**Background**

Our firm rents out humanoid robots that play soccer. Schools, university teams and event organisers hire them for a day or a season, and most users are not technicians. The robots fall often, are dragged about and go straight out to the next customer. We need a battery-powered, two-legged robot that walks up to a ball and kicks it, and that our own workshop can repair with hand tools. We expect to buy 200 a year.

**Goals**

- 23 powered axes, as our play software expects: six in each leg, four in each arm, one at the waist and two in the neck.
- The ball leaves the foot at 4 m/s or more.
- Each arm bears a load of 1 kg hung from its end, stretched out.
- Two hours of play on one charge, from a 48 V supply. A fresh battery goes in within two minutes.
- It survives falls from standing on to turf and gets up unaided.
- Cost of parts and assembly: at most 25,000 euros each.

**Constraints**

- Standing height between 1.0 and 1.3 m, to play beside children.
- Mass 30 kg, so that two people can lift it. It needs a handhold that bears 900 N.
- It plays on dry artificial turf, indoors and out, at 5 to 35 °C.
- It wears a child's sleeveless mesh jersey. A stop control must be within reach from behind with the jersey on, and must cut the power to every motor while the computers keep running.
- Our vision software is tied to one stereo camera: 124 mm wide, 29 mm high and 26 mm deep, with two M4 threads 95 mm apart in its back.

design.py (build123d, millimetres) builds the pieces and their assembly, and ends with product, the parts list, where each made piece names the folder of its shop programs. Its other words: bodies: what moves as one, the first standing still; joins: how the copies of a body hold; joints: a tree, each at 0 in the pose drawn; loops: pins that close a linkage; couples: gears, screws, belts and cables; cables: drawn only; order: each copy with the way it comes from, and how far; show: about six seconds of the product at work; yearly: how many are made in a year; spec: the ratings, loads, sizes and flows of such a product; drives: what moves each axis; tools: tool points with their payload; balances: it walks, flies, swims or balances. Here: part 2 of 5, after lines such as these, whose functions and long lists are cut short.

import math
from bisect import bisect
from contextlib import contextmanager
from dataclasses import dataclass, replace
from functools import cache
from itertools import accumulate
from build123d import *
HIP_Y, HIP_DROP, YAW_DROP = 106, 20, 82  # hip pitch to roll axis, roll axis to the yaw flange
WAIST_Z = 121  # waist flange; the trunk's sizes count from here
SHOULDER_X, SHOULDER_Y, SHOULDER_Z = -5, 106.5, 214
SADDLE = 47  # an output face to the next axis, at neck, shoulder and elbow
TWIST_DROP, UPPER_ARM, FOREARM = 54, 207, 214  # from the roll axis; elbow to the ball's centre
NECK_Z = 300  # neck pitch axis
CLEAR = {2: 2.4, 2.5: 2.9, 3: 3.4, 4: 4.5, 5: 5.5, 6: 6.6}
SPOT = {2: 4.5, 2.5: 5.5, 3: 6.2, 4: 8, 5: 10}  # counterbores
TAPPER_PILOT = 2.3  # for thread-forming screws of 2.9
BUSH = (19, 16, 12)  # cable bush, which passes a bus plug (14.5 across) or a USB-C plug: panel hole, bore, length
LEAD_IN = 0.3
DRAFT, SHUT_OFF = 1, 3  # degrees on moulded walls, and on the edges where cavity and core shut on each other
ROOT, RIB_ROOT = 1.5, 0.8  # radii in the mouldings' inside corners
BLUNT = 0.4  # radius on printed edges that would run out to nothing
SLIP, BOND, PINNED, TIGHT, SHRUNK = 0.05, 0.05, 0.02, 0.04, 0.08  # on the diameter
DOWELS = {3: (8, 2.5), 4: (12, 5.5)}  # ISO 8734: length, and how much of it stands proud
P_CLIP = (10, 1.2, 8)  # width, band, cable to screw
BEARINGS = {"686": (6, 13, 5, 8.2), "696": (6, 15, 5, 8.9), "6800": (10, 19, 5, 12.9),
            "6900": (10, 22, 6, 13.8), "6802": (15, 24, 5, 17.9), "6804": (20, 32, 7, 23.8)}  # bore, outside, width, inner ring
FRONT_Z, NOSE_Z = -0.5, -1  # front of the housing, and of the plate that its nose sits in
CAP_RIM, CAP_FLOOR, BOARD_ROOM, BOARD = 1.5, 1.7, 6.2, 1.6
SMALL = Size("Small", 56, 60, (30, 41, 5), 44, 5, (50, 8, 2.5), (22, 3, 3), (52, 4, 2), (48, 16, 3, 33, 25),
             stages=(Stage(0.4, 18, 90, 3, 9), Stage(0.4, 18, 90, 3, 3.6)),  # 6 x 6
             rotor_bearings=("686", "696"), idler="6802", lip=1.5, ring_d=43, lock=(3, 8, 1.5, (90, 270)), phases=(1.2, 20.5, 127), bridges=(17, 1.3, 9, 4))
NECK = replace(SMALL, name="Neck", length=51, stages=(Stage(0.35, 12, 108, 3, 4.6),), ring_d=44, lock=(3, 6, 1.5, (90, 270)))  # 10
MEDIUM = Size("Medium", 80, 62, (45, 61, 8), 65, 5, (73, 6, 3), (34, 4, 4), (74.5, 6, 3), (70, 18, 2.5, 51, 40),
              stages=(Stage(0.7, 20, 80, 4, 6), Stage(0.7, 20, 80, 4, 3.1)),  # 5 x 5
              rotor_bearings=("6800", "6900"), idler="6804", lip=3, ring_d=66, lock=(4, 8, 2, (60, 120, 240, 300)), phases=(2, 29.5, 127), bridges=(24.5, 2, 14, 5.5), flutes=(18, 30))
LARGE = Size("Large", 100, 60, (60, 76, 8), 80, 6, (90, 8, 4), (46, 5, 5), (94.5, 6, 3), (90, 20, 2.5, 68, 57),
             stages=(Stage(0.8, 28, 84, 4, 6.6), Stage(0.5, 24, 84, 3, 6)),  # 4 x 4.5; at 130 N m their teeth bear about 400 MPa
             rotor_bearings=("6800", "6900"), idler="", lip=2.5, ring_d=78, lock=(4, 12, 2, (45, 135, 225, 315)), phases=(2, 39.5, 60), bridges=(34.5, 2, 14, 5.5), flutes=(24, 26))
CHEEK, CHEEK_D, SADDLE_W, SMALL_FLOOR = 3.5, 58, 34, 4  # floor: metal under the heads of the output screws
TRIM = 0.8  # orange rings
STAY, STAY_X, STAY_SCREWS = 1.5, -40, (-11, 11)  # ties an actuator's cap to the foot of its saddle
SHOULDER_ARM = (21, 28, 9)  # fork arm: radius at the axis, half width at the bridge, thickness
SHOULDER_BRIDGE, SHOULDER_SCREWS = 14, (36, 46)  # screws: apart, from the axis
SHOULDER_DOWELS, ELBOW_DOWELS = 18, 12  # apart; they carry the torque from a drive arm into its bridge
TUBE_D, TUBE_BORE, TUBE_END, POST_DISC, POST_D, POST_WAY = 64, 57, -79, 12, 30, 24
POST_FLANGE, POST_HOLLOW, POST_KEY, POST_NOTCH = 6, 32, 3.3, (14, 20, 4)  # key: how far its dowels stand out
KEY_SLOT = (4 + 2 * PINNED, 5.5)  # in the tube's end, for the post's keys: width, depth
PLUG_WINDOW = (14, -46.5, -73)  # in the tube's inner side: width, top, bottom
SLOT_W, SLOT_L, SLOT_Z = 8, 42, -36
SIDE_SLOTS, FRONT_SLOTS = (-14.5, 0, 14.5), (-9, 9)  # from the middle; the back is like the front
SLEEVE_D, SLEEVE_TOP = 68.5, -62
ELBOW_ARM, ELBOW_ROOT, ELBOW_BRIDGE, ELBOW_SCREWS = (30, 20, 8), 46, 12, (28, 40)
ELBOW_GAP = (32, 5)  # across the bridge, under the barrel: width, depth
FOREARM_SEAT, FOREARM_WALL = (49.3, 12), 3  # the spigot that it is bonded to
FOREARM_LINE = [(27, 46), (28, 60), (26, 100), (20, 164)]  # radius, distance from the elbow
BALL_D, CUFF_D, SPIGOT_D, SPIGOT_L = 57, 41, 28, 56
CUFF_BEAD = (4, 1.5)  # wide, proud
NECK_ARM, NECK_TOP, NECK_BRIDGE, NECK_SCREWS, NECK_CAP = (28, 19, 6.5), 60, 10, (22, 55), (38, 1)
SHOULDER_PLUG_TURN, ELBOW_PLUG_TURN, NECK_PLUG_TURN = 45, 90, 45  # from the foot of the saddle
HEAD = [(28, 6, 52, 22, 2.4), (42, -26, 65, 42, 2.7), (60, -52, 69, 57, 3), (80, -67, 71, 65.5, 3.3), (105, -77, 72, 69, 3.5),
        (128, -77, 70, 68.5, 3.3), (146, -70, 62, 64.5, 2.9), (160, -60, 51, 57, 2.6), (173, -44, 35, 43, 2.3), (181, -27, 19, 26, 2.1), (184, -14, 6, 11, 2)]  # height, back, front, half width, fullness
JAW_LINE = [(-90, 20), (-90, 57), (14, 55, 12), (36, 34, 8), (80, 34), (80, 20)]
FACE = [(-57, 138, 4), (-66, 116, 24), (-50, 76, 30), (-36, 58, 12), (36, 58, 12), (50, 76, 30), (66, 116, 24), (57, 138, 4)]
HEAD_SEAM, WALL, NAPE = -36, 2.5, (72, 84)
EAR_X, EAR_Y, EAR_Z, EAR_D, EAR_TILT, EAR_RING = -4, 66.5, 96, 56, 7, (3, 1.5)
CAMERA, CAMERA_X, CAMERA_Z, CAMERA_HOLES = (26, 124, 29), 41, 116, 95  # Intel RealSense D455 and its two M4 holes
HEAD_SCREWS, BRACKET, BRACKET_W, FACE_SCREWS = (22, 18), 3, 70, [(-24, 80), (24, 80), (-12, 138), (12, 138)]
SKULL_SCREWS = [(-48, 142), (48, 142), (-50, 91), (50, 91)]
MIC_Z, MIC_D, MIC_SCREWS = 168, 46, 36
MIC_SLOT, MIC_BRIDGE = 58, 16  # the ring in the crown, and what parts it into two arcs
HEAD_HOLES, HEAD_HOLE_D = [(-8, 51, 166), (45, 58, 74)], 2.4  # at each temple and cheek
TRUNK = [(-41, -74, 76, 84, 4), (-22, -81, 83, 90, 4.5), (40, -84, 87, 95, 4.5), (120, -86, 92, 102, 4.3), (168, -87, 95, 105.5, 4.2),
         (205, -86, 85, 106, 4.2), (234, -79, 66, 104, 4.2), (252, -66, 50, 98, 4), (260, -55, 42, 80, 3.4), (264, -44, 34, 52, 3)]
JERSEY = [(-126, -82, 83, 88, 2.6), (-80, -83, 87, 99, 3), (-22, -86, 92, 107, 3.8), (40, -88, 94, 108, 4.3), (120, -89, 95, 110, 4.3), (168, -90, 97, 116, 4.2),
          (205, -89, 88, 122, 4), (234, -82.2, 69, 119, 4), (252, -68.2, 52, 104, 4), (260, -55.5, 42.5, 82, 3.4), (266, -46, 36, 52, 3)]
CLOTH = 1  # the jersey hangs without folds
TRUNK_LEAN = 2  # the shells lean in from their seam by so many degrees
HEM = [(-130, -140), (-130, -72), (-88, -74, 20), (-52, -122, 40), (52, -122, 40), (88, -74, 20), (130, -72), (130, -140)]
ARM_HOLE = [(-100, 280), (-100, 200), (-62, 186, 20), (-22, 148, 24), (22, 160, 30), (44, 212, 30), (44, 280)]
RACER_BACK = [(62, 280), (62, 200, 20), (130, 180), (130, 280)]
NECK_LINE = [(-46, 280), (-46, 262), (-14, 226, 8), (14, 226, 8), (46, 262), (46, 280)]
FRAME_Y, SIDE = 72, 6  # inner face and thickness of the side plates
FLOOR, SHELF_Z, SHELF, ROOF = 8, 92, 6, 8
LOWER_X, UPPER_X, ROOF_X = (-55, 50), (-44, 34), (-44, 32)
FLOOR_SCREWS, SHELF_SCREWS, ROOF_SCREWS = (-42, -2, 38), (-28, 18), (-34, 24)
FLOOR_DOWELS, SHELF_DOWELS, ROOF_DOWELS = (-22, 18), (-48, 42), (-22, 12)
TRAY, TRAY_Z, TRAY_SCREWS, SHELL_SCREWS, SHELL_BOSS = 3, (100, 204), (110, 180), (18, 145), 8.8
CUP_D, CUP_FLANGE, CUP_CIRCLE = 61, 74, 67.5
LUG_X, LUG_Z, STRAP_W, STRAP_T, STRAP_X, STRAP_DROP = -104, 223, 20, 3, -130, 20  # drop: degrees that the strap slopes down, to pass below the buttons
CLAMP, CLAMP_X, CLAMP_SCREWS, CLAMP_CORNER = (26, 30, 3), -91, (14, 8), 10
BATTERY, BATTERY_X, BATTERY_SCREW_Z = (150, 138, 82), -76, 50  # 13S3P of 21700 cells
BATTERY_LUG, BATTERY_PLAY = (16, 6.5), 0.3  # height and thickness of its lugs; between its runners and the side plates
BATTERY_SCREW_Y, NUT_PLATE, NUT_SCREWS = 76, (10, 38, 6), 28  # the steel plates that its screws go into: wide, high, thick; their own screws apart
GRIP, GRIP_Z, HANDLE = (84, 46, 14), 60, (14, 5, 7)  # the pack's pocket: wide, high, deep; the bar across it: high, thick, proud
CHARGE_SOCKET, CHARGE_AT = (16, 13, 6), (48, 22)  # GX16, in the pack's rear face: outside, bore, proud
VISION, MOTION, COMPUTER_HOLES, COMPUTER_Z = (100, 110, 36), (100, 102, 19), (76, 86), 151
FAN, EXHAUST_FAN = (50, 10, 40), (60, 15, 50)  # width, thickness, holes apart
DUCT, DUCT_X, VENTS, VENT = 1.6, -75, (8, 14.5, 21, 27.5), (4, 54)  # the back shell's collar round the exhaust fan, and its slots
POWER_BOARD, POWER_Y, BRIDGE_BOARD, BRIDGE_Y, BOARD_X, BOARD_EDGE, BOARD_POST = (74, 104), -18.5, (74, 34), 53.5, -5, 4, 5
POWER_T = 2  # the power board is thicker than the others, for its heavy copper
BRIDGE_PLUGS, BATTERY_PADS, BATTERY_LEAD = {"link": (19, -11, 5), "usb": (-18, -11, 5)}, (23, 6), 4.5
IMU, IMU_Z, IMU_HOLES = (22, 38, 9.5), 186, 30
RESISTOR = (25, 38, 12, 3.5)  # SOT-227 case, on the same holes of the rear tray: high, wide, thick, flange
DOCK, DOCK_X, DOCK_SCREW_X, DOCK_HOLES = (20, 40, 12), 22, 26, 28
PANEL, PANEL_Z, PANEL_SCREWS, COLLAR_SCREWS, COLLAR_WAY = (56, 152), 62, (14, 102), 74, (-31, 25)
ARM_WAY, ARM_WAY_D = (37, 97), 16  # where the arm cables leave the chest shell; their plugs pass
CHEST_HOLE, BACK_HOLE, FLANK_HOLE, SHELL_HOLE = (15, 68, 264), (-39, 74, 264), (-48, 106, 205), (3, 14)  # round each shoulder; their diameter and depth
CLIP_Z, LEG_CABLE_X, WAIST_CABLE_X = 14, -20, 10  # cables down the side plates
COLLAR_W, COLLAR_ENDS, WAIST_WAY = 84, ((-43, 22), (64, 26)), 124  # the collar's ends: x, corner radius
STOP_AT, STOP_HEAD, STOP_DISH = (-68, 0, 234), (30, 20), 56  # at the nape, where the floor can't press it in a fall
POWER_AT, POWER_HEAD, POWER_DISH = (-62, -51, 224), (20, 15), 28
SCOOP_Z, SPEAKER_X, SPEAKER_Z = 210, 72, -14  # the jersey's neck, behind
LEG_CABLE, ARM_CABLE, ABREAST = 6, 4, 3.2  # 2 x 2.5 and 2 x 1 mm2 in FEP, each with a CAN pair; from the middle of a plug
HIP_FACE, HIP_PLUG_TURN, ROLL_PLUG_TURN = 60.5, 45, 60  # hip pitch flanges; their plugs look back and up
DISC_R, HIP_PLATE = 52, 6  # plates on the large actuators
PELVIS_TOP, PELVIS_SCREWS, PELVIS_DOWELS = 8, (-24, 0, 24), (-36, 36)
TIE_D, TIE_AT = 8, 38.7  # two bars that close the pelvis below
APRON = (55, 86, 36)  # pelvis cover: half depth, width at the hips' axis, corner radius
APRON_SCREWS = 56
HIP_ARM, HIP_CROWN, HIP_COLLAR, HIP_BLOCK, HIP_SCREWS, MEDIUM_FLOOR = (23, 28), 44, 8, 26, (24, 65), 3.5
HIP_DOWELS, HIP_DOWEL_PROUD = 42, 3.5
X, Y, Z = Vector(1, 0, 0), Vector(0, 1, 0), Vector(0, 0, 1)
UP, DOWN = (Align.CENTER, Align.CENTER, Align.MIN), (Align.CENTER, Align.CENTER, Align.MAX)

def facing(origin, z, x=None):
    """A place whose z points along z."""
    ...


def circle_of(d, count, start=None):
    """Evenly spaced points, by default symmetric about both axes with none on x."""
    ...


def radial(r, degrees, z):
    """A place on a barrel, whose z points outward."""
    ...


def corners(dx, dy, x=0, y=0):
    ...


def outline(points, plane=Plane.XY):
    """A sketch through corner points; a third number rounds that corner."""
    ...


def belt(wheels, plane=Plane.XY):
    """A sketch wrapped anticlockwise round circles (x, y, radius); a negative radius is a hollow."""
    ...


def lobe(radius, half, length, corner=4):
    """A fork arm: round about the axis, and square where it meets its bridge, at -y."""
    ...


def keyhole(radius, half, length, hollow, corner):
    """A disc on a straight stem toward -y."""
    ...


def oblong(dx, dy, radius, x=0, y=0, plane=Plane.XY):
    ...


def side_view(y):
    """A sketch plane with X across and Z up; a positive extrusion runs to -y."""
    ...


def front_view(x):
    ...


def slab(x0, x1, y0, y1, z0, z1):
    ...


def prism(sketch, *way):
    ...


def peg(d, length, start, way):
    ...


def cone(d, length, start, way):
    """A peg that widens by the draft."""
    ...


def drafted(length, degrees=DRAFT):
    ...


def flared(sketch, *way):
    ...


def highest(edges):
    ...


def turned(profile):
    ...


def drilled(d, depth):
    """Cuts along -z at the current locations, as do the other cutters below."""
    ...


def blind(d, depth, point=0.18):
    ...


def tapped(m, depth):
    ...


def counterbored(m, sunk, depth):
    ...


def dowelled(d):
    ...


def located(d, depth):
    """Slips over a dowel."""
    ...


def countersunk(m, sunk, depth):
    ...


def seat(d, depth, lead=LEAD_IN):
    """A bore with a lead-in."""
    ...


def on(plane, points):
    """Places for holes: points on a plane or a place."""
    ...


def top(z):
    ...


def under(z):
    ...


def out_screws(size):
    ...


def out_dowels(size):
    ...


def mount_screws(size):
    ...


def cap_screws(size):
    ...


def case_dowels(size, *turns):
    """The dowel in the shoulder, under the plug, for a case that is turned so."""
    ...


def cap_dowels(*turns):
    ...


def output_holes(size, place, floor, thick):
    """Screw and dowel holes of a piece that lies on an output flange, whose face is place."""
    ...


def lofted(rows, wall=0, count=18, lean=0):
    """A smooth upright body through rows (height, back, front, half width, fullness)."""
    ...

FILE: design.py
def make_p_clip(d):
    """The cable runs along y, and the screw is at +x."""
    width, band, reach = P_CLIP
    with BuildPart() as clip:
        with BuildSketch(Plane.XZ):
            Rectangle(d / 2 + reach + 5, 2 * band, align=(Align.MIN, Align.MIN))
            with Locations((0, d / 2 + band)):
                Circle(d / 2 + band)
                Circle(d / 2, mode=Mode.SUBTRACT)
        extrude(amount=width / 2, both=True)
        with Locations((d / 2 + reach, 0, 2 * band)):
            drilled(4.4, 2 * band)
    return clip.part


def make_pan_screw(d, length, tip):
    head, h = 1.9 * d, 0.8 * d
    with BuildPart() as screw:
        revolve(turned([(0, h), (0.33 * head, h), (head / 2, 0.55 * h), (head / 2, 0), (d / 2, 0), (d / 2, tip - length), (max(d / 2 - tip / 2, 0.3), -length), (0, -length)]), Axis.Z)
        with Locations((0, 0, h)):
            Box(0.9 * d, 0.22 * d, h / 2, align=DOWN, mode=Mode.SUBTRACT)
            Box(0.22 * d, 0.9 * d, h / 2, align=DOWN, mode=Mode.SUBTRACT)
    return screw.part


# ================================================================ arms and neck: a fork arm lies on z = 0 with its bridge toward -y
def saddle_foot(s):
    return facing((-SADDLE, 0, -s.middle), X)


STAY_HOLES = [(STAY_X, y) for y in STAY_SCREWS]


def saddle_line(z):
    return Pos(0, 0, z) * Rot(0, 0, -90) * keyhole(CHEEK_D / 2, SADDLE_W / 2, SADDLE, 6, 3)


def make_saddle(s):
    """Stands on one output and carries the next actuator across it, by its nose and by a stay at its cap."""
    front = s.shoulder + CHEEK
    with BuildPart() as saddle:
        extrude(saddle_line(front), -CHEEK)
        with BuildSketch(Plane.XY.offset(s.shoulder)):
            add(outline([(-SADDLE, -SADDLE_W / 2, 3), (-27, -SADDLE_W / 2, 1), (-27, SADDLE_W / 2, 1), (-SADDLE, SADDLE_W / 2, 3)]))
            Circle(s.od / 2 + 0.4, mode=Mode.SUBTRACT)
        extrude(amount=s.rim_z - s.shoulder)
        with on(under(s.rim_z) * Rot(0, 0, 180), STAY_HOLES):
            tapped(4, 7.5)
        with Locations(top(front)):
            drilled(s.nose_d, CHEEK)
        with on(top(front), mount_screws(s)):
            drilled(CLEAR[s.mount[2]], CHEEK)
        with on(top(front), case_dowels(s, *([NECK_PLUG_TURN] if s is NECK else (k * a for k in (-1, 1) for a in (SHOULDER_PLUG_TURN, ELBOW_PLUG_TURN))))):
            located(3, CHEEK)
        output_holes(SMALL, saddle_foot(s), SMALL_FLOOR, SADDLE - 26)
        with Locations(saddle_foot(s) * under(0)):
            drilled(12, SADDLE - 26)
    return saddle.part


def stay(line, s, cap_holes, foot_holes):
    """Fits round the hump of the cap, under the cap's screws."""
    with BuildPart() as plate:
        extrude(line, STAY)
        for points, d in (([(0, 0)], s.hump_d + 0.2), (cap_holes, s.cap[2] + 0.2), (foot_holes, CLEAR[4])):
            with on(top(STAY), points):
                drilled(d, STAY)
    return plate.part


def make_saddle_stay():
    return stay(saddle_line(0), SMALL, circle_of(SMALL.cap[0], 8, 0), STAY_HOLES)


def make_flat_ring(bore, outside, thick, holes=(), hole_d=0):
    with BuildPart() as ring:
        Cylinder(outside / 2, thick, align=UP)
        Cylinder(bore / 2, thick, align=UP, mode=Mode.SUBTRACT)
        if holes:
            with on(top(thick), holes):
                drilled(hole_d, thick)
    return ring.part


def make_disc(d, thick):
    with BuildPart() as disc:
        Cylinder(d / 2, thick, align=UP)
    return disc.part


def make_shoulder_ring():
    return make_flat_ring(SMALL.nose_d + 0.5, SMALL.od, TRIM, mount_screws(SMALL), CLEAR[2.5])


def bridge_screws(spacing):
    return [(-spacing[0] / 2, -spacing[1]), (spacing[0] / 2, -spacing[1])]


def idler_seat(size, depth=0.5):
    _, od, width, _ = BEARINGS[size.idler or MEDIUM.idler]
    with Locations(under(0)):
        seat(od - PINNED, width)  # N7
        drilled(od - 4, width + depth)


def bridge_dowel_holes(apart, spacing, proud=DOWELS[4][1]):
    with on(under(0), bridge_screws((apart, spacing[1]))):
        blind(4 + PINNED, proud + 0.8)


def fork_arm(shape, thick, edge, spacing, m, driven, floor=SMALL_FLOOR, pins=0):
    with BuildPart() as arm:
        extrude(shape, thick)
        fillet(highest(arm.edges()), edge)
        with on(top(thick), bridge_screws(spacing)):
            counterbored(m, m + 0.2, thick)
        if driven:
            output_holes(SMALL, top(0), floor, thick)
            if pins:
                bridge_dowel_holes(pins, spacing)
        else:
            idler_seat(SMALL)
    return arm.part


def make_shoulder_arm(driven):
    return fork_arm(lobe(*SHOULDER_ARM[:2], TWIST_DROP, 5), SHOULDER_ARM[2], 3, SHOULDER_SCREWS, 4, driven, pins=SHOULDER_DOWELS)


def make_elbow_arm(driven):
    return fork_arm(lobe(*ELBOW_ARM[:2], ELBOW_ROOT), ELBOW_ARM[2], 1.5, ELBOW_SCREWS, 4, driven, pins=ELBOW_DOWELS)


def make_neck_arm(driven):
    with BuildPart() as arm:
        add(fork_arm(keyhole(*NECK_ARM[:2], NECK_TOP, 12, 3), NECK_ARM[2], 1.5, NECK_SCREWS, 3, driven, NECK_ARM[2] - NECK_CAP[1] - 3.2))
        if driven:
            with Locations(top(NECK_ARM[2])):
                drilled(NECK_CAP[0] + 0.4, NECK_CAP[1])
                drilled(3, NECK_ARM[2])
    return arm.part


def make_neck_cap():
    return make_flat_ring(CLEAR[3], *NECK_CAP)


def end_threads(half, spacing, z, m, depth):
    """Threads in both ends of a bridge that runs along x."""
    for k in (-1, 1):
        with on(facing((k * half, 0, z), k * X), [(-spacing / 2, 0), (spacing / 2, 0)]):
            tapped(m, depth)


def end_dowels(half, apart, z):
    """The driven end of a bridge, and the dowels in it."""
    return facing((half, 0, z), X), [(-apart / 2, 0), (apart / 2, 0)]


SHOULDER_PINS = end_dowels(SMALL.middle, SHOULDER_DOWELS, TWIST_DROP - SHOULDER_SCREWS[1])
ELBOW_PINS = end_dowels(SMALL.middle, ELBOW_DOWELS, ELBOW_ROOT - ELBOW_SCREWS[1])
HIP_PINS = end_dowels(MEDIUM.middle, HIP_DOWELS, YAW_DROP - HIP_SCREWS[1])


def make_shoulder_bridge():
    with BuildPart() as bridge:
        extrude(oblong(2 * SMALL.middle, 2 * SHOULDER_ARM[1] - 4, 2), SHOULDER_BRIDGE)
        output_holes(SMALL, top(0), SMALL_FLOOR, SHOULDER_BRIDGE)
        with Locations(top(SHOULDER_BRIDGE)):
            drilled(12, SHOULDER_BRIDGE)
        end_threads(SMALL.middle, SHOULDER_SCREWS[0], TWIST_DROP - SHOULDER_SCREWS[1], 4, 9)
        with on(*SHOULDER_PINS):
            dowelled(4)
    return bridge.part


def tube_profile():
    return [(SMALL.nose_d / 2, SMALL.shoulder + CHEEK), (TUBE_D / 2, SMALL.shoulder + CHEEK, 1.5), (TUBE_D / 2, TUBE_END, LEAD_IN), (TUBE_BORE / 2, TUBE_END, LEAD_IN),
            (TUBE_BORE / 2, SMALL.shoulder), (SMALL.nose_d / 2, SMALL.shoulder, LEAD_IN)]


def post_screws(radius):
    return [radial(radius, a, TUBE_END + POST_DISC / 2) for a in (45, 135, 225, 315)]


def sleeve_screws(radius):
    return [radial(radius, a, TUBE_END - POST_FLANGE / 2) for a in (45, 135, 225, 315)]


def post_keys():
    return [radial(TUBE_BORE / 2, a, TUBE_END + 3) for a in (0, 180)]


def plug_window(plane):
    width, high, low = PLUG_WINDOW
    return oblong(width, high - low, 3.2, 0, (high + low) / 2, plane)


def make_arm_tube():
    """Hangs on the twist actuator's nose; the slots cool it and show its light."""
    with BuildPart() as tube:
        revolve(turned(tube_profile()), Axis.Z)
        with on(top(SMALL.shoulder + CHEEK), mount_screws(SMALL)):
            drilled(CLEAR[2.5], CHEEK)
        with on(top(SMALL.shoulder + CHEEK), case_dowels(SMALL, 0)):
            located(3, CHEEK)
        for plane, slots in ((Plane.YZ, SIDE_SLOTS), (Plane.XZ, FRONT_SLOTS)):
            with BuildSketch(plane), Locations(*((aside, SLOT_Z) for aside in slots)):
                SlotOverall(SLOT_L, SLOT_W, rotation=90)
            extrude(amount=TUBE_D, both=True, mode=Mode.SUBTRACT)
        extrude(plug_window(Plane.YZ), -TUBE_D, mode=Mode.SUBTRACT)  # the bus plug goes in here, and its lead to the elbow
        with Locations(*post_screws(TUBE_D / 2)):
            countersunk(4, LEAD_IN, 5)
        with Locations(top(TUBE_END)):
            Box(KEY_SLOT[0], 2 * TUBE_D, KEY_SLOT[1], align=UP, mode=Mode.SUBTRACT)
    return tube.part


POST_END = TWIST_DROP - UPPER_ARM + SADDLE


def post_profile():
    r, crown, foot = (TUBE_BORE - SLIP) / 2, TUBE_END + POST_DISC, TUBE_END - POST_FLANGE
    return [(6.5, TUBE_END), (POST_HOLLOW / 2, TUBE_END), (POST_HOLLOW / 2, crown), (r, crown, LEAD_IN), (r, TUBE_END), (TUBE_D / 2, TUBE_END), (TUBE_D / 2, foot, LEAD_IN),
            (POST_D / 2 + 2, foot), (POST_D / 2, foot - 2), (POST_D / 2, POST_END, LEAD_IN), (6.5, POST_END)]


def make_elbow_post():
    """Its flange stops on the tube's end, two dowels carry the twist, and countersunk screws hold it there."""
    with BuildPart() as post:
        revolve(turned(post_profile()), Axis.Z)
        with on(under(POST_END), out_screws(SMALL)):
            tapped(3, 8)
        with on(under(POST_END), out_dowels(SMALL)):
            dowelled(3)
        with Locations(*post_screws(TUBE_BORE / 2)):
            tapped(4, 7.5)
        with Locations(*sleeve_screws(TUBE_D / 2)):
            tapped(3, 7)
        with Locations(*post_keys()):
            blind(4 - PINNED, DOWELS[4][0] - POST_KEY + 1)
        extrude(oblong(*POST_NOTCH, 0, -POST_WAY - 5, Plane.XY.offset(TUBE_END - POST_FLANGE)), POST_DISC + POST_FLANGE, mode=Mode.SUBTRACT)  # for the elbow's cable and its plug
    return post.part


def make_arm_sleeve():
    r, knee, end = SLEEVE_D / 2, POST_END + 14, POST_END - 16
    with BuildPart() as sleeve:
        revolve(outline([(r - 2, SLEEVE_TOP), (r, SLEEVE_TOP, 1.5), (r, knee, 30), (r - 8, end), (r - 10, end), (r - 2, knee, 28)], Plane.XZ), Axis.Z)
        add([slab(-17.5, 40, -40, 40, end - 1, POST_END + 0.5)], mode=Mode.SUBTRACT)
        for k in (-1, 1):
            extrude(oblong(18, 40, 4, -17, POST_END - 9, side_view(k * 16)), -k * 24, mode=Mode.SUBTRACT)  # the elbow's cable takes the inner one
        extrude(outline([(20, POST_END - 1.5), (44, POST_END + 12.5), (44, POST_END - 1.5)], Plane.XZ), 40, both=True, mode=Mode.SUBTRACT)  # room for the bent forearm
        extrude(oblong(8, 10, 3, 0, SLEEVE_TOP, Plane.XZ), r, both=True, mode=Mode.SUBTRACT)  # where the elbow's cable dives into the tube
        with Locations(*sleeve_screws(r)):
            counterbored(3, 0.5, 3)
    return sleeve.part


def make_elbow_bridge():
    d, length = FOREARM_SEAT
    with BuildPart() as bridge:
        extrude(oblong(2 * SMALL.middle, 2 * ELBOW_ARM[1] - 2, 2), ELBOW_BRIDGE)
        revolve(turned([(d / 2 - 2.5, 0), (d / 2, 0), (d / 2, -length, LEAD_IN), (d / 2 - 2.5, -length)]), Axis.Z)
        Cylinder(d / 2, 2, align=DOWN)
        with Locations(top(ELBOW_BRIDGE)):
            drilled(28, ELBOW_BRIDGE + 2)
            Box(ELBOW_GAP[0], 2 * ELBOW_ARM[1], ELBOW_GAP[1], align=DOWN, mode=Mode.SUBTRACT)
        end_threads(SMALL.middle, ELBOW_SCREWS[0], ELBOW_ROOT - ELBOW_SCREWS[1], 4, 9.5)
        with on(*ELBOW_PINS):
            dowelled(4)
    return bridge.part


def make_forearm():
    """From the elbow axis down. The mould parts at its widest ring."""
    (lip, mouth), (_, widest), (waist, middle), (cuff, wrist) = FOREARM_LINE
    r, wall, seat_r, end = SPIGOT_D / 2, FOREARM_WALL, FOREARM_SEAT[0] / 2 + 0.05, wrist + SPIGOT_L
    tip = r - drafted(SPIGOT_L)
    with BuildPart() as forearm:
        with BuildSketch(Plane.XZ) as section:
            with BuildLine():
                skin = ThreePointArc([(x, -z) for x, z in FOREARM_LINE[1:]])
                room = ThreePointArc((seat_r - drafted(widest - mouth - FOREARM_SEAT[1]), -widest), (waist - wall, -middle), (cuff - wall + 0.3, wall - wrist))
                Polyline(skin @ 1, (r, -wrist), (tip, -end), (0, -end), (0, wall - end), (tip - wall, wall - end), (r - wall, wall - wrist), room @ 1)
                Polyline(room @ 0, (seat_r + drafted(FOREARM_SEAT[1]), -mouth), (lip, -mouth), skin @ 0)
            make_face()
            for corner, radius in ((room @ 1, ROOT), ((r, -wrist), ROOT), ((r - wall, wall - wrist), ROOT + wall), ((tip - wall, wall - end), ROOT), ((tip, -end), ROOT + wall)):
                fillet(section.vertices().sort_by_distance(corner)[0], radius)
        revolve(axis=Axis.Z)
    return forearm.part


def fist_socket(beyond=1):
    """Takes the forearm's spigot, with room for glue; its mouth clears the spigot's root."""
    r, mouth, depth = SPIGOT_D / 2 + 0.1, FOREARM - FOREARM_LINE[-1][1], SPIGOT_L + 0.5
    return Solid.revolve(turned([(0, mouth - depth), (r - drafted(depth), mouth - depth), (r, mouth - ROOT), (r + ROOT, mouth),
                                 (r + ROOT + drafted(beyond), mouth + beyond), (0, mouth + beyond)]), 360, Axis.Z)


def make_fist():
    """From the ball's centre; the cuff is at +z."""
    r, cuff = BALL_D / 2, FOREARM - FOREARM_LINE[-1][1]
    neck = (r * math.cos(math.radians(42)), r * math.sin(math.radians(42)))
    with BuildPart() as fist:
        with BuildSketch(Plane.XZ):
            with BuildLine():
                ball = ThreePointArc((0, -r), (r, 0), neck)
                flare = Spline(neck, (CUFF_D / 2 - 1.5, cuff - 21), (CUFF_D / 2, cuff - CUFF_BEAD[0]), tangents=[ball % 1, (0.1, 1)])
                bead = ThreePointArc(flare @ 1, (CUFF_D / 2 + CUFF_BEAD[1], cuff - CUFF_BEAD[0] / 2), (CUFF_D / 2, cuff))
                Polyline(bead @ 1, (0, cuff), (0, -r))
            make_face()
        revolve(axis=Axis.Z)
        add(fist_socket(), mode=Mode.SUBTRACT)
    return fist.part


# ================================================================ head
def make_head_bridge():
    with BuildPart() as bridge:
        extrude(oblong(2 * NECK.middle, 2 * NECK_ARM[1] - 2, 2), NECK_BRIDGE)
        with on(top(NECK_BRIDGE), corners(*HEAD_SCREWS[::-1])):
            drilled(3, NECK_BRIDGE)
        with Locations(top(NECK_BRIDGE)):
            drilled(BUSH[0], NECK_BRIDGE)
        end_threads(NECK.middle, NECK_SCREWS[0], NECK_SCREWS[1] - NECK_TOP + NECK_BRIDGE, 3, 8)
    return bridge.part


def camera_bracket_face():
    """The upright, as y and z; it starts where the bend ends."""
    w, bar, crown = CAMERA_HOLES / 2 + 7, CAMERA_Z - 8, FACE_SCREWS[-1][1] + 6
    half = [(BRACKET_W / 2, NECK_TOP + 2 * BRACKET), (BRACKET_W / 2, bar - 20, 6), (20, bar - 10, 6), (20, bar, 4), (w, bar, 4), (w, bar + 16, 4), (20, bar + 16, 6), (20, crown, 4)]
    return half + [(-y, *rest) for y, *rest in half[::-1]]


def make_camera_bracket():
    back = CAMERA_X - BRACKET
    with BuildPart() as bracket:
        extrude(outline([(-18, NECK_TOP), (CAMERA_X, NECK_TOP, 2 * BRACKET), (CAMERA_X, NECK_TOP + 10), (back, NECK_TOP + 10), (back, NECK_TOP + BRACKET, BRACKET), (-18, NECK_TOP + BRACKET)], Plane.XZ), BRACKET_W / 2, both=True)
        extrude(outline(camera_bracket_face(), front_view(back)), BRACKET)
        with on(top(NECK_TOP + BRACKET), corners(*HEAD_SCREWS)):
            drilled(CLEAR[3], BRACKET)
        with Locations(top(NECK_TOP + BRACKET)):
            drilled(BUSH[0], BRACKET)
        with on(front_view(CAMERA_X), FACE_SCREWS):
            drilled(CLEAR[3], BRACKET)
        with on(front_view(CAMERA_X), [(-CAMERA_HOLES / 2, CAMERA_Z), (CAMERA_HOLES / 2, CAMERA_Z)]):
            drilled(CLEAR[4], BRACKET)
    return bracket.part


def make_camera():
    with BuildPart() as camera:
        extrude(oblong(CAMERA[1], CAMERA[2], 14, 0, CAMERA_Z, front_view(CAMERA_X)), CAMERA[0])
        fillet(camera.edges().group_by(Axis.X)[-1], 2)
        extrude(oblong(CAMERA[1] - 7, CAMERA[2] - 7, 10.5, 0, CAMERA_Z, front_view(CAMERA_X + CAMERA[0])), -1, mode=Mode.SUBTRACT)
        with on(Location(front_view(CAMERA_X)) * Pos(0, CAMERA_Z) * under(0), [(-CAMERA_HOLES / 2, 0), (CAMERA_HOLES / 2, 0)]):
            drilled(4, 6)
    return camera.part


def make_camera_glass():
    with BuildPart() as glass:
        extrude(oblong(CAMERA[1] - 7.2, CAMERA[2] - 7.2, 10.4, 0, CAMERA_Z, front_view(CAMERA_X + CAMERA[0])), -1)
        with on(front_view(CAMERA_X + CAMERA[0]), [(y, CAMERA_Z) for y in (-47.5, -11, 11, 47.5)]):
            drilled(10, 0.5)
    return glass.part


@cache
def head_body(wall):
    return lofted(HEAD, wall)


def face_window(shrink=0):
    points = [(y - math.copysign(shrink, y), z + math.copysign(shrink, 100 - z) * (abs(z - 100) > 30), r) for y, z, r in FACE]
    return prism(outline(points, front_view(CAMERA_X - 6)), 60, 0, 0)


def ear_place(k):
    return Pos(EAR_X, k * EAR_Y, EAR_Z) * Rot(-k * EAR_TILT, 0, 0) * facing((0, 0, 0), k * Y)


@cache
def skull():
    """Both head shells as one, with the lugs that screw them together."""
    with BuildPart() as shell:
        add(head_body(0) - head_body(WALL))
        lugs = [prism(oblong(26, 9, 4, y + math.copysign(8.5, y), z, front_view(HEAD_SEAM - 36)), 48, 0, 0) for y, z in SKULL_SCREWS]
        add([lug & head_body(1.2) for lug in lugs])
        extrude(outline(JAW_LINE, Plane.XZ), 80, both=True, mode=Mode.SUBTRACT)
    return shell.part

def make_face_shell():
    with BuildPart() as shell:
        add(skull())
        split(bisect_by=front_view(HEAD_SEAM))
        chin, inside = shell.faces().filter_by(Plane.XY).sort_by(Axis.Z)[0], shell.faces().sort_by(SortBy.AREA)[-2]
        fillet(chin.edges() & inside.edges(), BLUNT)
        (_, low), *_, (_, high) = FACE_SCREWS
        ribs = [prism(outline([(CAMERA_X, -38), (20, -52), (20, -70), (80, -70), (80, 70), (20, 70), (20, 52), (CAMERA_X, 38)], Plane.XY.offset(low - 4)), 0, 0, 8),
                slab(CAMERA_X, 80, -70, 70, high - 4, high + 4)]
        add([rib & head_body(1.2) for rib in ribs])  # the visor lies on these
        add(face_window() - head_body(WALL + 0.4), mode=Mode.SUBTRACT)
        fillet(shell.faces().sort_by(SortBy.AREA)[-1].edges() & shell.edges(Select.NEW), BLUNT)
        extrude(oblong(CAMERA[1] + 1, CAMERA[2] + 1, 14.5, 0, CAMERA_Z, front_view(0)), 80, mode=Mode.SUBTRACT)
        for k in (-1, 1):
            with Locations(ear_place(k)):
                Cylinder(EAR_D / 2 + 1, 4.5, align=DOWN)
                Cylinder(EAR_D / 2 + 1.5, 6, align=UP, mode=Mode.SUBTRACT)
                drilled(EAR_D - 16, 6)
        add([peg(7, 16, (0, k * MIC_SCREWS / 2, MIC_Z), Z) & head_body(1.2) for k in (-1, 1)])
        with BuildSketch(Plane.XY.offset(MIC_Z)):  # the microphones hear through this ring
            Circle(MIC_SLOT / 2 + 0.8)
            Circle(MIC_SLOT / 2 - 0.8, mode=Mode.SUBTRACT)
            Rectangle(MIC_SLOT + 10, MIC_BRIDGE, mode=Mode.SUBTRACT)
        extrude(amount=20, mode=Mode.SUBTRACT)
        with Locations(*(facing((x, k * y, z), (x / 2, k * y, z - EAR_Z)) * top(4) for x, y, z in HEAD_HOLES for k in (-1, 1))):
            drilled(HEAD_HOLE_D, 12)
        with on(under(MIC_Z), [(0, -MIC_SCREWS / 2), (0, MIC_SCREWS / 2)]):
            drilled(TAPPER_PILOT, 8)
        with Locations(*(facing((HEAD_SEAM, *p), -X) for p in SKULL_SCREWS), *(facing((CAMERA_X, *p), -X) for p in FACE_SCREWS)):
            drilled(TAPPER_PILOT, 9.5)
    return shell.part


def make_skull_shell():
    with BuildPart() as shell:
        add(skull())
        split(bisect_by=front_view(HEAD_SEAM), keep=Keep.BOTTOM)
        extrude(oblong(NAPE[0], 60, 14, 0, NAPE[1] - 30, front_view(HEAD_SEAM + 1)), -60, mode=Mode.SUBTRACT)
        with Locations(*(facing((HEAD_SEAM - 42, *p), -X) for p in SKULL_SCREWS)):
            counterbored(3, 40, 42)
    return shell.part


def make_visor():
    with BuildPart() as visor:
        add((head_body(0.8) - head_body(WALL + 0.3)) & face_window(0.3))
        extrude(oblong(CAMERA[1] + 1, CAMERA[2] + 1, 14.5, 0, CAMERA_Z, front_view(0)), 80, mode=Mode.SUBTRACT)
        back, front = visor.faces().sort_by(SortBy.AREA)[-2:].sort_by(Axis.X)
        fillet(back.outer_wire().edges() + front.inner_wires()[0].edges(), BLUNT)
    return visor.part


def make_ear_ring():
    return make_flat_ring(EAR_D - 2 * EAR_RING[0], EAR_D, EAR_RING[1])


def make_ear():
    r = EAR_D / 2 - EAR_RING[0] - 0.3
    with BuildPart() as ear:
        revolve(outline([(0, 0), (EAR_D / 2 - 10, 0), (EAR_D / 2 - 10, -3), (EAR_D / 2 - 8.25, -3), (EAR_D / 2 - 8.25, 0), (r, 0), (r, 1.6, 1), (r - 10, 2.6, 40), (0, 2.6)], Plane.XZ), Axis.Z)
    return ear.part


def make_microphones():
    with BuildPart() as array:
        Cylinder(MIC_D / 2, 2.5, align=DOWN)
        with on(top(0), [(0, -MIC_SCREWS / 2), (0, MIC_SCREWS / 2)]):
            drilled(3.2, 2.5)
        with Locations(top(-2.5)):
            Box(12, 12, 3, align=DOWN)
    return array.part


# ================================================================ trunk frame
ROOF_Z = NECK_Z - SADDLE + NECK.shoulder + CHEEK  # its top


def edge_threads(xs, z, m, depth):
    """Threads in the two edges of a deck that meet the side plates."""
    with Locations(*(facing((x, k * FRAME_Y, z), k * Y) for x in xs for k in (-1, 1))):
        tapped(m, depth)


def edge_dowels(xs, z, d):
    with Locations(*(facing((x, k * FRAME_Y, z), k * Y) for x in xs for k in (-1, 1))):
        dowelled(d)


def deck(span):
    return oblong(span[1] - span[0], 2 * FRAME_Y, 2, sum(span) / 2)


def make_trunk_floor():
    with BuildPart() as floor:
        extrude(deck(LOWER_X), FLOOR)
        output_holes(MEDIUM, top(0), MEDIUM_FLOOR, FLOOR)
        for k in (-1, 1):
            extrude(oblong(76, 24, 6, -2, k * 44), FLOOR, mode=Mode.SUBTRACT)
        edge_threads(FLOOR_SCREWS, FLOOR / 2, 4, 10)
        edge_dowels(FLOOR_DOWELS, FLOOR / 2, 4)
    return floor.part


def board_screws(board, x=0, y=0):
    return corners(board[0] - 2 * BOARD_EDGE, board[1] - 2 * BOARD_EDGE, x, y)


BOARD_POSTS = board_screws(POWER_BOARD, BOARD_X, POWER_Y) + board_screws(BRIDGE_BOARD, BOARD_X, BRIDGE_Y)
DOCK_SCREWS = [(DOCK_SCREW_X, POWER_Y + k * DOCK_HOLES / 2) for k in (-1, 1)]


def make_trunk_shelf():
    """The battery slides in under it; the boards stand on its posts."""
    with BuildPart() as shelf:
        extrude(deck(LOWER_X), SHELF)
        with on(top(SHELF), BOARD_POSTS):
            Cylinder(3, BOARD_POST, align=UP)
        for y, board in ((POWER_Y, POWER_BOARD), (BRIDGE_Y, BRIDGE_BOARD)):
            extrude(oblong(board[0] - 22, board[1] - 20, 6, BOARD_X, y), SHELF, mode=Mode.SUBTRACT)
        with on(top(SHELF + BOARD_POST), BOARD_POSTS):
            tapped(3, 7.5)
        with on(top(SHELF), DOCK_SCREWS):
            drilled(3, SHELF)
        edge_threads(SHELF_SCREWS, SHELF / 2, 3, 7.5)
        edge_dowels(SHELF_DOWELS, SHELF / 2, 3)
    return shelf.part


def make_trunk_roof():
    """Its top is z = 0."""
    with BuildPart() as roof:
        extrude(deck(ROOF_X), -ROOF)
        with Locations(under(-ROOF)):
            drilled(NECK.od + 1, ROOF - CHEEK)
            drilled(NECK.nose_d, ROOF)
        with on(top(0), mount_screws(NECK)):
            drilled(CLEAR[2.5], CHEEK)
        with on(top(0), case_dowels(NECK, -NECK_PLUG_TURN)):
            located(3, CHEEK)
        with on(top(0), [(0, -COLLAR_SCREWS / 2), (0, COLLAR_SCREWS / 2)]):
            drilled(3, ROOF)
        with on(top(0), [COLLAR_WAY]):
            drilled(BUSH[0], ROOF)
        for k in (-1, 1):
            extrude(oblong(40, 16, 5, -5, k * 52), -ROOF, mode=Mode.SUBTRACT)
        edge_threads(ROOF_SCREWS, -ROOF / 2, 4, 9.5)
        edge_dowels(ROOF_DOWELS, -ROOF / 2, 4)
    return roof.part


CUP_SCREWS = [(SHOULDER_X + x, SHOULDER_Z + z) for x, z in circle_of(CUP_CIRCLE, 4)]
CUP_DOWELS = [(SHOULDER_X + x, SHOULDER_Z + z) for x, z in circle_of(CUP_CIRCLE, 2, 0)]
DECKS = {"floor": (FLOOR / 2, 4, FLOOR_SCREWS, FLOOR_DOWELS), "shelf": (SHELF_Z + SHELF / 2, 3, SHELF_SCREWS, SHELF_DOWELS),
         "roof": (ROOF_Z - ROOF / 2, 4, ROOF_SCREWS, ROOF_DOWELS)}  # height, size of its screws and dowels, their places
CLAMP_SPOTS = corners(*CLAMP_SCREWS) + [(0, k * CLAMP_SCREWS[1] / 2) for k in (-1, 1)]
CLAMP_HOLES = [(CLAMP_X + x, LUG_Z + z) for x, z in CLAMP_SPOTS]
NUT_HOLES = [(0, k * NUT_SCREWS / 2) for k in (-1, 1)]
CLIP_HOLES = [(LEG_CABLE_X - P_CLIP[2] - LEG_CABLE / 2, CLIP_Z), (WAIST_CABLE_X + P_CLIP[2] + ARM_CABLE / 2, CLIP_Z)]


def make_trunk_side():
    """Drawn flat: x forward, y up. Either face may be outside."""
    step, lug = SHELF_Z + SHELF, CLAMP[1] / 2
    with BuildPart() as side:
        extrude(outline([(LOWER_X[0], 0, 2), (LOWER_X[1], 0, 2), (LOWER_X[1], step, 2), (UPPER_X[1], step, 2.5), (UPPER_X[1], ROOF_Z, 3), (UPPER_X[0], ROOF_Z, 3),
                         (UPPER_X[0], LUG_Z + lug, 5), (LUG_X, LUG_Z + lug, CLAMP_CORNER), (LUG_X, LUG_Z - lug, CLAMP_CORNER), (UPPER_X[0], LUG_Z - lug, 2.5), (UPPER_X[0], step, 2.5), (LOWER_X[0], step, 2)]), SIDE)
        extrude([oblong(72, 62, 8, -2, 53), oblong(48, 60, 8, SHOULDER_X, 141)], SIDE, mode=Mode.SUBTRACT)
        for points, d in (([(SHOULDER_X, SHOULDER_Z)], SMALL.od + 1), (CUP_DOWELS, 3 - PINNED), (CLIP_HOLES, 4),
                          (CUP_SCREWS + CLAMP_HOLES + [(SHOULDER_X, z) for z in PANEL_SCREWS], 3)):
            with on(top(SIDE), points):
                drilled(d, SIDE)
        for z, m, bolts, pins in DECKS.values():
            with on(top(SIDE), [(x, z) for x in bolts]):
                drilled(CLEAR[m], SIDE)
            with on(top(SIDE), [(x, z) for x in pins]):
                located(m, SIDE)
        for k, way in ((0, -X), (1, X)):
            with Locations(facing((LOWER_X[k], SHELL_SCREWS[0], SIDE / 2), way), *(facing((UPPER_X[k], z, SIDE / 2), way) for z in (*TRAY_SCREWS, SHELL_SCREWS[1]))):
                tapped(3, 8.5)
        with Locations(*(facing((LOWER_X[0], BATTERY_SCREW_Z + z, SIDE / 2), -X) for _, z in NUT_HOLES)):
            tapped(3, 8.5)
    return side.part


def make_nut_plate():
    """Stays on a side plate's rear edge, and takes the wear of changing the pack. x is outward; the pack's runner passes its notch."""
    wide, high, thick = NUT_PLATE
    with BuildPart() as plate:
        extrude(oblong(wide, high, 2), thick)
        extrude(oblong(wide, BATTERY_LUG[0] + 2, 1, -(SIDE + wide) / 2), thick, mode=Mode.SUBTRACT)
        with on(top(thick), NUT_HOLES):
            drilled(CLEAR[3], thick)
        with Locations((BATTERY_SCREW_Y - FRAME_MID, 0, thick)):
            drilled(4, thick)
    return plate.part


CUP_Z = FRAME_Y + SIDE - SHOULDER_Y  # the cup's foot, from the output face


def cup_profile():
    front = SMALL.shoulder + CHEEK
    return [(SMALL.nose_d / 2, front), (CUP_D / 2, front, 1), (CUP_D / 2, CUP_Z + 4), (CUP_FLANGE / 2, CUP_Z + 4, 0.5), (CUP_FLANGE / 2, CUP_Z, LEAD_IN),
            (TUBE_BORE / 2, CUP_Z, LEAD_IN), (TUBE_BORE / 2, SMALL.shoulder), (SMALL.nose_d / 2, SMALL.shoulder, LEAD_IN)]


def make_shoulder_cup():
    with BuildPart() as cup:
        revolve(turned(cup_profile()), Axis.Z)
        with on(top(SMALL.shoulder + CHEEK), mount_screws(SMALL)):
            drilled(CLEAR[2.5], CHEEK)
        with on(top(CUP_Z + 4), circle_of(CUP_CIRCLE, 4)):
            drilled(CLEAR[3], 4)
        with on(top(SMALL.shoulder + CHEEK), case_dowels(SMALL, 180)):
            located(3, CHEEK)
        with on(top(CUP_Z + 4), circle_of(CUP_CIRCLE, 2)):
            located(3, 4)
    return cup.part


FRAME_MID = FRAME_Y + SIDE / 2
COMPUTER_SCREWS = corners(*COMPUTER_HOLES[::-1], 0, COMPUTER_Z)
IMU_SCREWS = [(-IMU_HOLES / 2, IMU_Z), (IMU_HOLES / 2, IMU_Z)]


def make_computer_tray():
    """Drawn flat: x across, y up. One in front and one behind."""
    with BuildPart() as tray:
        extrude(oblong(2 * FRAME_MID + 11, TRAY_Z[1] - TRAY_Z[0], 4, 0, sum(TRAY_Z) / 2), TRAY)
        extrude([oblong(64, 48, 6, 0, 144), *(oblong(12, 44, 5, k * 63, 145) for k in (-1, 1))], TRAY, mode=Mode.SUBTRACT)
        with on(top(TRAY), COMPUTER_SCREWS + [(k * FRAME_MID, z) for k in (-1, 1) for z in (*TRAY_SCREWS, SHELL_SCREWS[1])]):
            drilled(CLEAR[3], TRAY)
        with on(top(TRAY), IMU_SCREWS):
            drilled(3, TRAY)
    return tray.part


def make_strap_clamp():
    with BuildPart() as clamp:
        extrude(oblong(*CLAMP[:2], CLAMP_CORNER), CLAMP[2])
        with on(top(CLAMP[2]), CLAMP_SPOTS):
            drilled(CLEAR[3], CLAMP[2])
    return clamp.part


def make_strap():
    r, start = FRAME_Y + SIDE, CLAMP_X + CLAMP[0] / 2 - 1
    with BuildPart() as strap:
        with BuildSketch(Plane.XY.offset(LUG_Z - STRAP_W / 2)):
            with Locations((STRAP_X + 100, 0)):
                SlotCenterToCenter(200, 2 * (r + STRAP_T))
                SlotCenterToCenter(200, 2 * r, mode=Mode.SUBTRACT)
        extrude(amount=STRAP_W)
        add(strap.part.rotate(Axis((CLAMP_X, 0, LUG_Z), Y), -STRAP_DROP), mode=Mode.REPLACE)
        split(bisect_by=front_view(start), keep=Keep.BOTTOM)
        with on(side_view(-r - STRAP_T), CLAMP_HOLES):
            drilled(CLEAR[3], 2 * (r + STRAP_T))
    return strap.part


# ================================================================ trunk shells and jersey
@cache
def trunk_body(wall):
    """Floor and roof slope away from the seam, for draft."""
    floor, roof, rise = TRUNK[0][0] + 0.2 + wall, TRUNK[-1][0] - 0.2 - wall, drafted(100)
    between = [(-100, floor + rise), (0, floor), (100, floor + rise), (100, roof - TRUNK_LEAN * rise), (0, roof), (-100, roof - TRUNK_LEAN * rise)]
    return lofted(TRUNK, wall, 22, TRUNK_LEAN) & prism(outline([(SHOULDER_X + x, z) for x, z in between], side_view(-120)), 0, 240, 0)


@cache
def trunk_skin():
    room = trunk_body(WALL).solid()
    floor = room.faces().filter_by(GeomType.PLANE).sort_by(Axis.Z)[:2]
    return trunk_body(0) - room.fillet(ROOT, floor.edges().filter_by(GeomType.LINE, reverse=True))


def seam_window(ends, middle, half, shrink, plane):
    """An opening across the shells' seam, whose sides lean in from there. ends: x and corner radius, behind and in front."""
    def side(k):
        back, front = ((x - math.copysign(shrink, x), middle + k * (half - shrink - drafted(abs(x - SHOULDER_X), SHUT_OFF)), r) for x, r in ends)
        return [back, (SHOULDER_X, middle + k * (half - shrink)), front][::-k]

    return outline(side(-1) + side(1), plane)


def seam_hole(d, x, y, plane):
    """A round opening across the seam, which runs out to it on leaning tangents."""
    half = d / 2 / math.cos(math.radians(SHUT_OFF)) + drafted(x - SHOULDER_X, SHUT_OFF)
    return belt([(x, y, d / 2), (SHOULDER_X, y + half, 0), (x, y, d / 2), (SHOULDER_X, y - half, 0)], plane)


def collar_prism(shrink):
    return prism(seam_window(COLLAR_ENDS, 0, COLLAR_W / 2, shrink, Plane.XY.offset(225)), 0, 0, 50)


def panel_prism(shrink, k):
    return prism(seam_window([(SHOULDER_X + way * PANEL[0] / 2, 8) for way in (-1, 1)], PANEL_Z, PANEL[1] / 2, shrink, side_view(k * 80)), 0, k * 40, 0)


def shell_screws(front):
    """Where the shell's bosses stand on the frame."""
    way = 1 if front else -1
    return [((LOWER_X[front], UPPER_X[front] + way * TRAY)[n], k * FRAME_MID, z) for n, z in enumerate(SHELL_SCREWS) for k in (-1, 1)]


def trunk_notches():
    """For the collar, the grilles, the waist and the shoulders."""
    return [collar_prism(0), panel_prism(0, 1), panel_prism(0, -1), prism(seam_hole(WAIST_WAY, 0, 0, Plane.XY.offset(TRUNK[0][0] - 8)), 0, 0, 16),
            *(prism(seam_hole(CUP_D + 4, SHOULDER_X, SHOULDER_Z, side_view(k * 80)), 0, k * 40, 0) for k in (1, -1))]


def trunk_half(front):
    way = X if front else -X
    with BuildPart() as half:
        add(trunk_skin())
        split(bisect_by=front_view(SHOULDER_X), keep=Keep.TOP if front else Keep.BOTTOM)
        add([cone(SHELL_BOSS, 70, p, way) & trunk_body(1.2) for p in shell_screws(front)])
        add([cone(SPOT[3], 70, p + way * 3, way) for p in map(Vector, shell_screws(front))], mode=Mode.SUBTRACT)
        with Locations(*(facing(p, way) * top(3) for p in shell_screws(front))):
            drilled(CLEAR[3], 3)
        add(trunk_notches(), mode=Mode.SUBTRACT)
    return half.part


def shell_holes(front):
    """Drilled after moulding, as they lie across the pull: place, way in, diameter, depth."""
    left = [((*ARM_WAY, TRUNK[-1][0]), -Z, ARM_WAY_D, 40), (CHEST_HOLE, -Z, *SHELL_HOLE)] if front else [(BACK_HOLE, -Z, *SHELL_HOLE), (FLANK_HOLE, -Y, *SHELL_HOLE)]
    return [((x, k * y, z), Vector(way.X, k * way.Y, way.Z), d, depth) for (x, y, z), way, d, depth in left for k in (-1, 1)]


def drilled_shell(moulding, front):
    with BuildPart() as shell:
        add(moulding)
        for at, way, d, depth in shell_holes(front):
            with Locations(facing(at, -way)):
                blind(d, depth, 0.3)
    return shell.part


def chest_moulding():
    with BuildPart() as shell:
        add(trunk_half(True))
        seat_at = Vector(SPEAKER_X, 0, SPEAKER_Z)
        add((cone(39.3, 20, seat_at, X) - cone(33.6, 20, seat_at + X * 20, -X)) & trunk_body(1.2))
        fillet(shell.edges(Select.NEW), RIB_ROOT)
        with Locations(facing(seat_at, -X)):
            drilled(36.3, 3)
            with Locations((0, 0), *circle_of(12, 6), *circle_of(24, 12)):
                drilled(3, 20)
    return shell.part


def make_chest_shell():
    return drilled_shell(chest_moulding(), True)


def button_wells(grow):
    """The stop button stands out of a dish with room for fingers all round; the power button is sunk."""
    wells = [cone(d + 2 * grow, 40, Vector(at) + X * grow, -X) for at, d in ((STOP_AT, STOP_DISH), (POWER_AT, POWER_DISH))]
    return [well.fillet(ROOT + grow, well.edges().sort_by(Axis.X)[-1:]) for well in wells]


def fan_duct():
    inside = EXHAUST_FAN[0] + 1
    outside = flared(oblong(inside + 2 * DUCT, inside + 2 * DUCT, 4 + DUCT, 0, COMPUTER_Z, front_view(DUCT_X)), -15, 0, 0)
    return (outside - flared(oblong(inside, inside, 4, 0, COMPUTER_Z, front_view(DUCT_X - 16)), 17, 0, 0)) & trunk_body(1.2)


def back_moulding():
    with BuildPart() as shell:
        add(trunk_half(False))
        add([well & trunk_body(1.2) for well in button_wells(WALL)])
        fillet(shell.edges(Select.NEW), ROOT)
        add(button_wells(0), mode=Mode.SUBTRACT)
        with Locations(facing(STOP_AT, -X), facing(POWER_AT, -X)):
            drilled(16.3, WALL)
        add(fan_duct())
        fillet(shell.edges(Select.NEW), RIB_ROOT)
        windows = [oblong(BATTERY[1] + 1, BATTERY[2] + 1, 3, 0, FLOOR + BATTERY[2] / 2, front_view(LOWER_X[0])), oblong(2 * BATTERY_SCREW_Y + 11, BATTERY_LUG[0] + 1, 3, 0, BATTERY_SCREW_Z, front_view(LOWER_X[0] + 5)),
                   *(oblong(SIDE + 1, CLAMP[1] + 1, 1, k * FRAME_MID, LUG_Z, front_view(UPPER_X[0])) for k in (-1, 1))]
        add([flared(window, -50, 0, 0) for window in windows], mode=Mode.SUBTRACT)
        with BuildSketch(front_view(-70)):  # the trunk's air leaves here
            with Locations(*((k * y, COMPUTER_Z) for k in (-1, 1) for y in VENTS)):
                RectangleRounded(*VENT, 1.5)
        extrude(amount=-30, mode=Mode.SUBTRACT)
    return shell.part


def make_back_shell():
    return drilled_shell(back_moulding(), False)


def make_collar():
    with BuildPart() as collar:
        add(trunk_skin() & collar_prism(0.3))
        bosses = [(0, k * COLLAR_SCREWS / 2) for k in (-1, 1)]
        add([peg(7.2, 20, (*p, ROOF_Z), Z) & trunk_body(1.2) for p in bosses])
        with on(top(ROOF_Z + 20), bosses):
            counterbored(3, 8, 20)
        with BuildSketch(Plane.XY.offset(235)), Locations((-30, 0)):
            SlotCenterToCenter(60, 64)  # open behind for the cables, and so that it comes off past the neck
        extrude(amount=40, mode=Mode.SUBTRACT)
    return collar.part


def make_side_grille(k):
    with BuildPart() as grille:
        add(trunk_skin() & panel_prism(0.3, k))
        spots = [(SHOULDER_X, k * (FRAME_Y + SIDE), z) for z in PANEL_SCREWS]
        add([peg(9.5, 40, p, k * Y) & trunk_body(1.2) for p in spots])
        with Locations(*(facing(p, k * Y) * top(40) for p in spots)):
            counterbored(3, 36, 40)
        with BuildSketch(Plane.XZ):
            with Locations(*((SHOULDER_X, z) for z in range(PANEL_Z - 66, PANEL_Z + 67, 6) if min(abs(z - screw) for screw in PANEL_SCREWS) > 7)):
                SlotOverall(44, 3.5)
        extrude(amount=130, both=True, mode=Mode.SUBTRACT)
    return grille.part


def make_jersey():
    with BuildPart() as jersey:
        add(lofted(JERSEY, -CLOTH / 2, 24) - lofted(JERSEY, CLOTH / 2, 24))
        extrude(outline(HEM, Plane.YZ), 120, both=True, mode=Mode.SUBTRACT)
        extrude(outline(NECK_LINE, front_view(-10)), 130, mode=Mode.SUBTRACT)
        extrude(oblong(2 * NECK_LINE[-1][0] - 2, 140, 40, 0, SCOOP_Z + 70, front_view(0)), -120, mode=Mode.SUBTRACT)
        for k in (-1, 1):
            add([prism(outline(ARM_HOLE, side_view(k * 94)), 0, k * 40, 0), prism(outline([(k * p[0], *p[1:]) for p in RACER_BACK], front_view(-36)), -80, 0, 0)], mode=Mode.SUBTRACT)
    return jersey.part


# ================================================================ electrics in the trunk
def make_plain_board(size, thick=BOARD):
    with BuildPart() as board:
        extrude(oblong(*size, 3), thick)
        with on(top(thick), board_screws(size)):
            drilled(3.2, thick)
    return board.part


def make_power_board():
    with BuildPart() as board:
        add(make_plain_board(POWER_BOARD, POWER_T))
        with on(top(POWER_T), [(BATTERY_PADS[0], k * BATTERY_PADS[1]) for k in (-1, 1)]):
            drilled(BATTERY_LEAD, POWER_T)
    return board.part


def make_bridge_board():
    return make_plain_board(BRIDGE_BOARD)


def make_battery():
    """It is charged in place through its own socket, or pulled out by its handle for a fresh one."""
    (length, width, height), (bar, thick, proud), seat_x = BATTERY, HANDLE, LOWER_X[0] - NUT_PLATE[2]
    with BuildPart() as pack:
        extrude(oblong(width, height, 3, 0, FLOOR + height / 2, front_view(BATTERY_X)), length)
        extrude(oblong(2 * BATTERY_SCREW_Y + 10, BATTERY_LUG[0], 3, 0, BATTERY_SCREW_Z, front_view(seat_x)), -BATTERY_LUG[1])
        extrude(oblong(2 * (FRAME_Y - BATTERY_PLAY), BATTERY_LUG[0], 2, 0, BATTERY_SCREW_Z, front_view(seat_x)), LOWER_X[1] - seat_x)  # runners
        with on(front_view(seat_x), [(k * BATTERY_SCREW_Y, BATTERY_SCREW_Z) for k in (-1, 1)]):
            drilled(CLEAR[4], BATTERY_LUG[1])
        add(slab(DOCK_X - DOCK[0] / 2, 100, POWER_Y - DOCK[1] / 2 - 1, POWER_Y + DOCK[1] / 2 + 1, SHELF_Z - DOCK[2] - 6, 100), mode=Mode.SUBTRACT)  # its contacts are at the end of this step
        extrude(oblong(GRIP[0] + 2 * bar, bar, 5, 0, GRIP_Z, front_view(BATTERY_X)), -proud)
        extrude(oblong(*GRIP[:2], 8, 0, GRIP_Z, front_view(BATTERY_X + GRIP[2])), thick - proud - GRIP[2], mode=Mode.SUBTRACT)
        with Locations(facing((BATTERY_X - CHARGE_SOCKET[2], *CHARGE_AT), -X)):
            Cylinder(CHARGE_SOCKET[0] / 2, CHARGE_SOCKET[2], align=DOWN)
            drilled(CHARGE_SOCKET[1], 2 * CHARGE_SOCKET[2])
    return pack.part


def make_battery_dock():
    with BuildPart() as dock:
        Box(*DOCK, align=DOWN)
        with on(top(0), [(x - DOCK_X, y - POWER_Y) for x, y in DOCK_SCREWS]):
            drilled(CLEAR[3], DOCK[2])
    return dock.part


def fan_screws(fan):
    return [(k * fan[2] / 2, k * fan[2] / 2) for k in (-1, 1)]


def make_computer(size, fan):
    """A carrier board in a finned case, which lies on z = 0."""
    high, wide, thick = size
    with BuildPart() as computer:
        extrude(oblong(wide, high, 5), thick)
        with BuildSketch(Plane.XY.offset(thick)):
            with Locations(*((x, 0) for x in range(-45, 46, 5) if abs(x) != fan[2] / 2)):
                Rectangle(3.5, high)
        extrude(amount=-thick / 2, mode=Mode.SUBTRACT)
        with on(under(0), corners(*COMPUTER_HOLES[::-1])):
            drilled(3, 7)
        with on(top(thick), fan_screws(fan)):
            drilled(3, 7.5)
    return computer.part


def make_fan(size):
    wide, thick, holes = size
    with BuildPart() as fan:
        extrude(oblong(wide, wide, 4), thick)
        with Locations(top(thick)):
            drilled(wide - 3, thick)
        with on(top(thick), corners(holes, holes)):
            drilled(CLEAR[3], thick)
        Cylinder(11, thick - 1, align=UP)
        with PolarLocations(wide / 4 + 4.5, 7):
            Box(wide / 2 - 10.5, 1, thick - 3, align=UP)
    return fan.part


def make_brake_resistor():
    high, wide, thick, flange = RESISTOR
    with BuildPart() as resistor:
        extrude(oblong(wide, high, 4), flange)
        extrude(oblong(IMU_HOLES - 8, high, 2), thick)
        with on(top(flange), [(y, 0) for y, _ in IMU_SCREWS]):
            drilled(CLEAR[3], flange)
    return resistor.part


def make_imu():
    with BuildPart() as imu:
        extrude(oblong(IMU[1], IMU[0], 2), IMU[2])
        with on(top(IMU[2]), [(y, 0) for y, _ in IMU_SCREWS]):
            drilled(CLEAR[3], IMU[2])
    return imu.part


def make_speaker():
    with BuildPart() as speaker:
        revolve(turned([(0, -1.5), (15, -1), (16, 0), (18, 0), (18, -2.5), (9, -4), (9, -5.5), (0, -5.5)]), Axis.Z)
    return speaker.part


def make_panel_button(head_d, head_h):
    """For a 16 panel hole; the panel's face is z = 0."""
    with BuildPart() as button:
        revolve(outline([(0, head_h), (head_d / 2, head_h, 2), (head_d / 2, head_h / 2), (9, head_h / 2 - 1), (9, 0), (8, 0), (8, -10), (7, -10), (7, -24), (0, -24)], Plane.XZ), Axis.Z)
    return button.part


def make_panel_nut():
    with BuildPart() as nut:
        with BuildSketch():
            RegularPolygon(9.5, 6, major_radius=False)
            Circle(8, mode=Mode.SUBTRACT)
        extrude(amount=3)
    return nut.part


# ================================================================ pelvis and hips
PELVIS_Y = HIP_FACE + LARGE.shoulder  # inner face of the side plates
PELVIS_Z = WAIST_Z + MEDIUM.rim_z  # top of the top plate
PELVIS_X = APRON[0] - WALL
APRON_SPOTS = [(k * PELVIS_X, y, PELVIS_Z - PELVIS_TOP / 2) for k in (-1, 1) for y in (-APRON_SCREWS / 2, APRON_SCREWS / 2)]


def cap_seat(z, *turns):
    """Takes the rear of a medium actuator whose cap rim lies on z, and its dowel."""
    with on(top(z), cap_dowels(*turns)):
        blind(3 + PINNED, DOWELS[3][1] + 1)
    with Locations(top(z)):
        seat(MEDIUM.hump_d + 0.1, MEDIUM.rim_z + MEDIUM.length + 0.2)
        drilled(25, 30)


def make_pelvis_top():
    with BuildPart() as plate:
        extrude(oblong(2 * PELVIS_X, 2 * PELVIS_Y, 3, plane=Plane.XY.offset(PELVIS_Z)), -PELVIS_TOP)
        cap_seat(PELVIS_Z, 0)
        extrude(oblong(20, 40, 4, -PELVIS_X, 0, Plane.XY.offset(PELVIS_Z)), -PELVIS_TOP, mode=Mode.SUBTRACT)  # leg cables
        with on(under(PELVIS_Z - PELVIS_TOP), cap_screws(MEDIUM)):
            counterbored(3, 3.2, PELVIS_TOP)
        with Locations(*(facing((x, k * PELVIS_Y, PELVIS_Z - PELVIS_TOP / 2), k * Y) for x in PELVIS_SCREWS for k in (-1, 1))):
            tapped(4, 9.5)
        with Locations(*(facing((x, k * PELVIS_Y, PELVIS_Z - PELVIS_TOP / 2), k * Y) for x in PELVIS_DOWELS for k in (-1, 1))):
            dowelled(4)
        with Locations(*(facing(p, (p[0], 0, 0)) for p in APRON_SPOTS)):
            tapped(3, 7)
    return plate.part


def nose_holes(*turns):
    """In a plate on the nose of a large actuator, which is turned by one of these angles."""
    with Locations(under(LARGE.shoulder)):
        seat(LARGE.nose_d, HIP_PLATE)
    with on(top(NOSE_Z) * Rot(0, 0, turns[0]), mount_screws(LARGE)):
        counterbored(4, 2.4, HIP_PLATE)
    with on(under(LARGE.shoulder) * Rot(0, 0, 180), [(x, -y) for x, y in case_dowels(LARGE, *turns)]):
        blind(3 + PINNED, DOWELS[3][1] + 1)


TIES = [(-TIE_AT, -TIE_AT), (TIE_AT, -TIE_AT)]
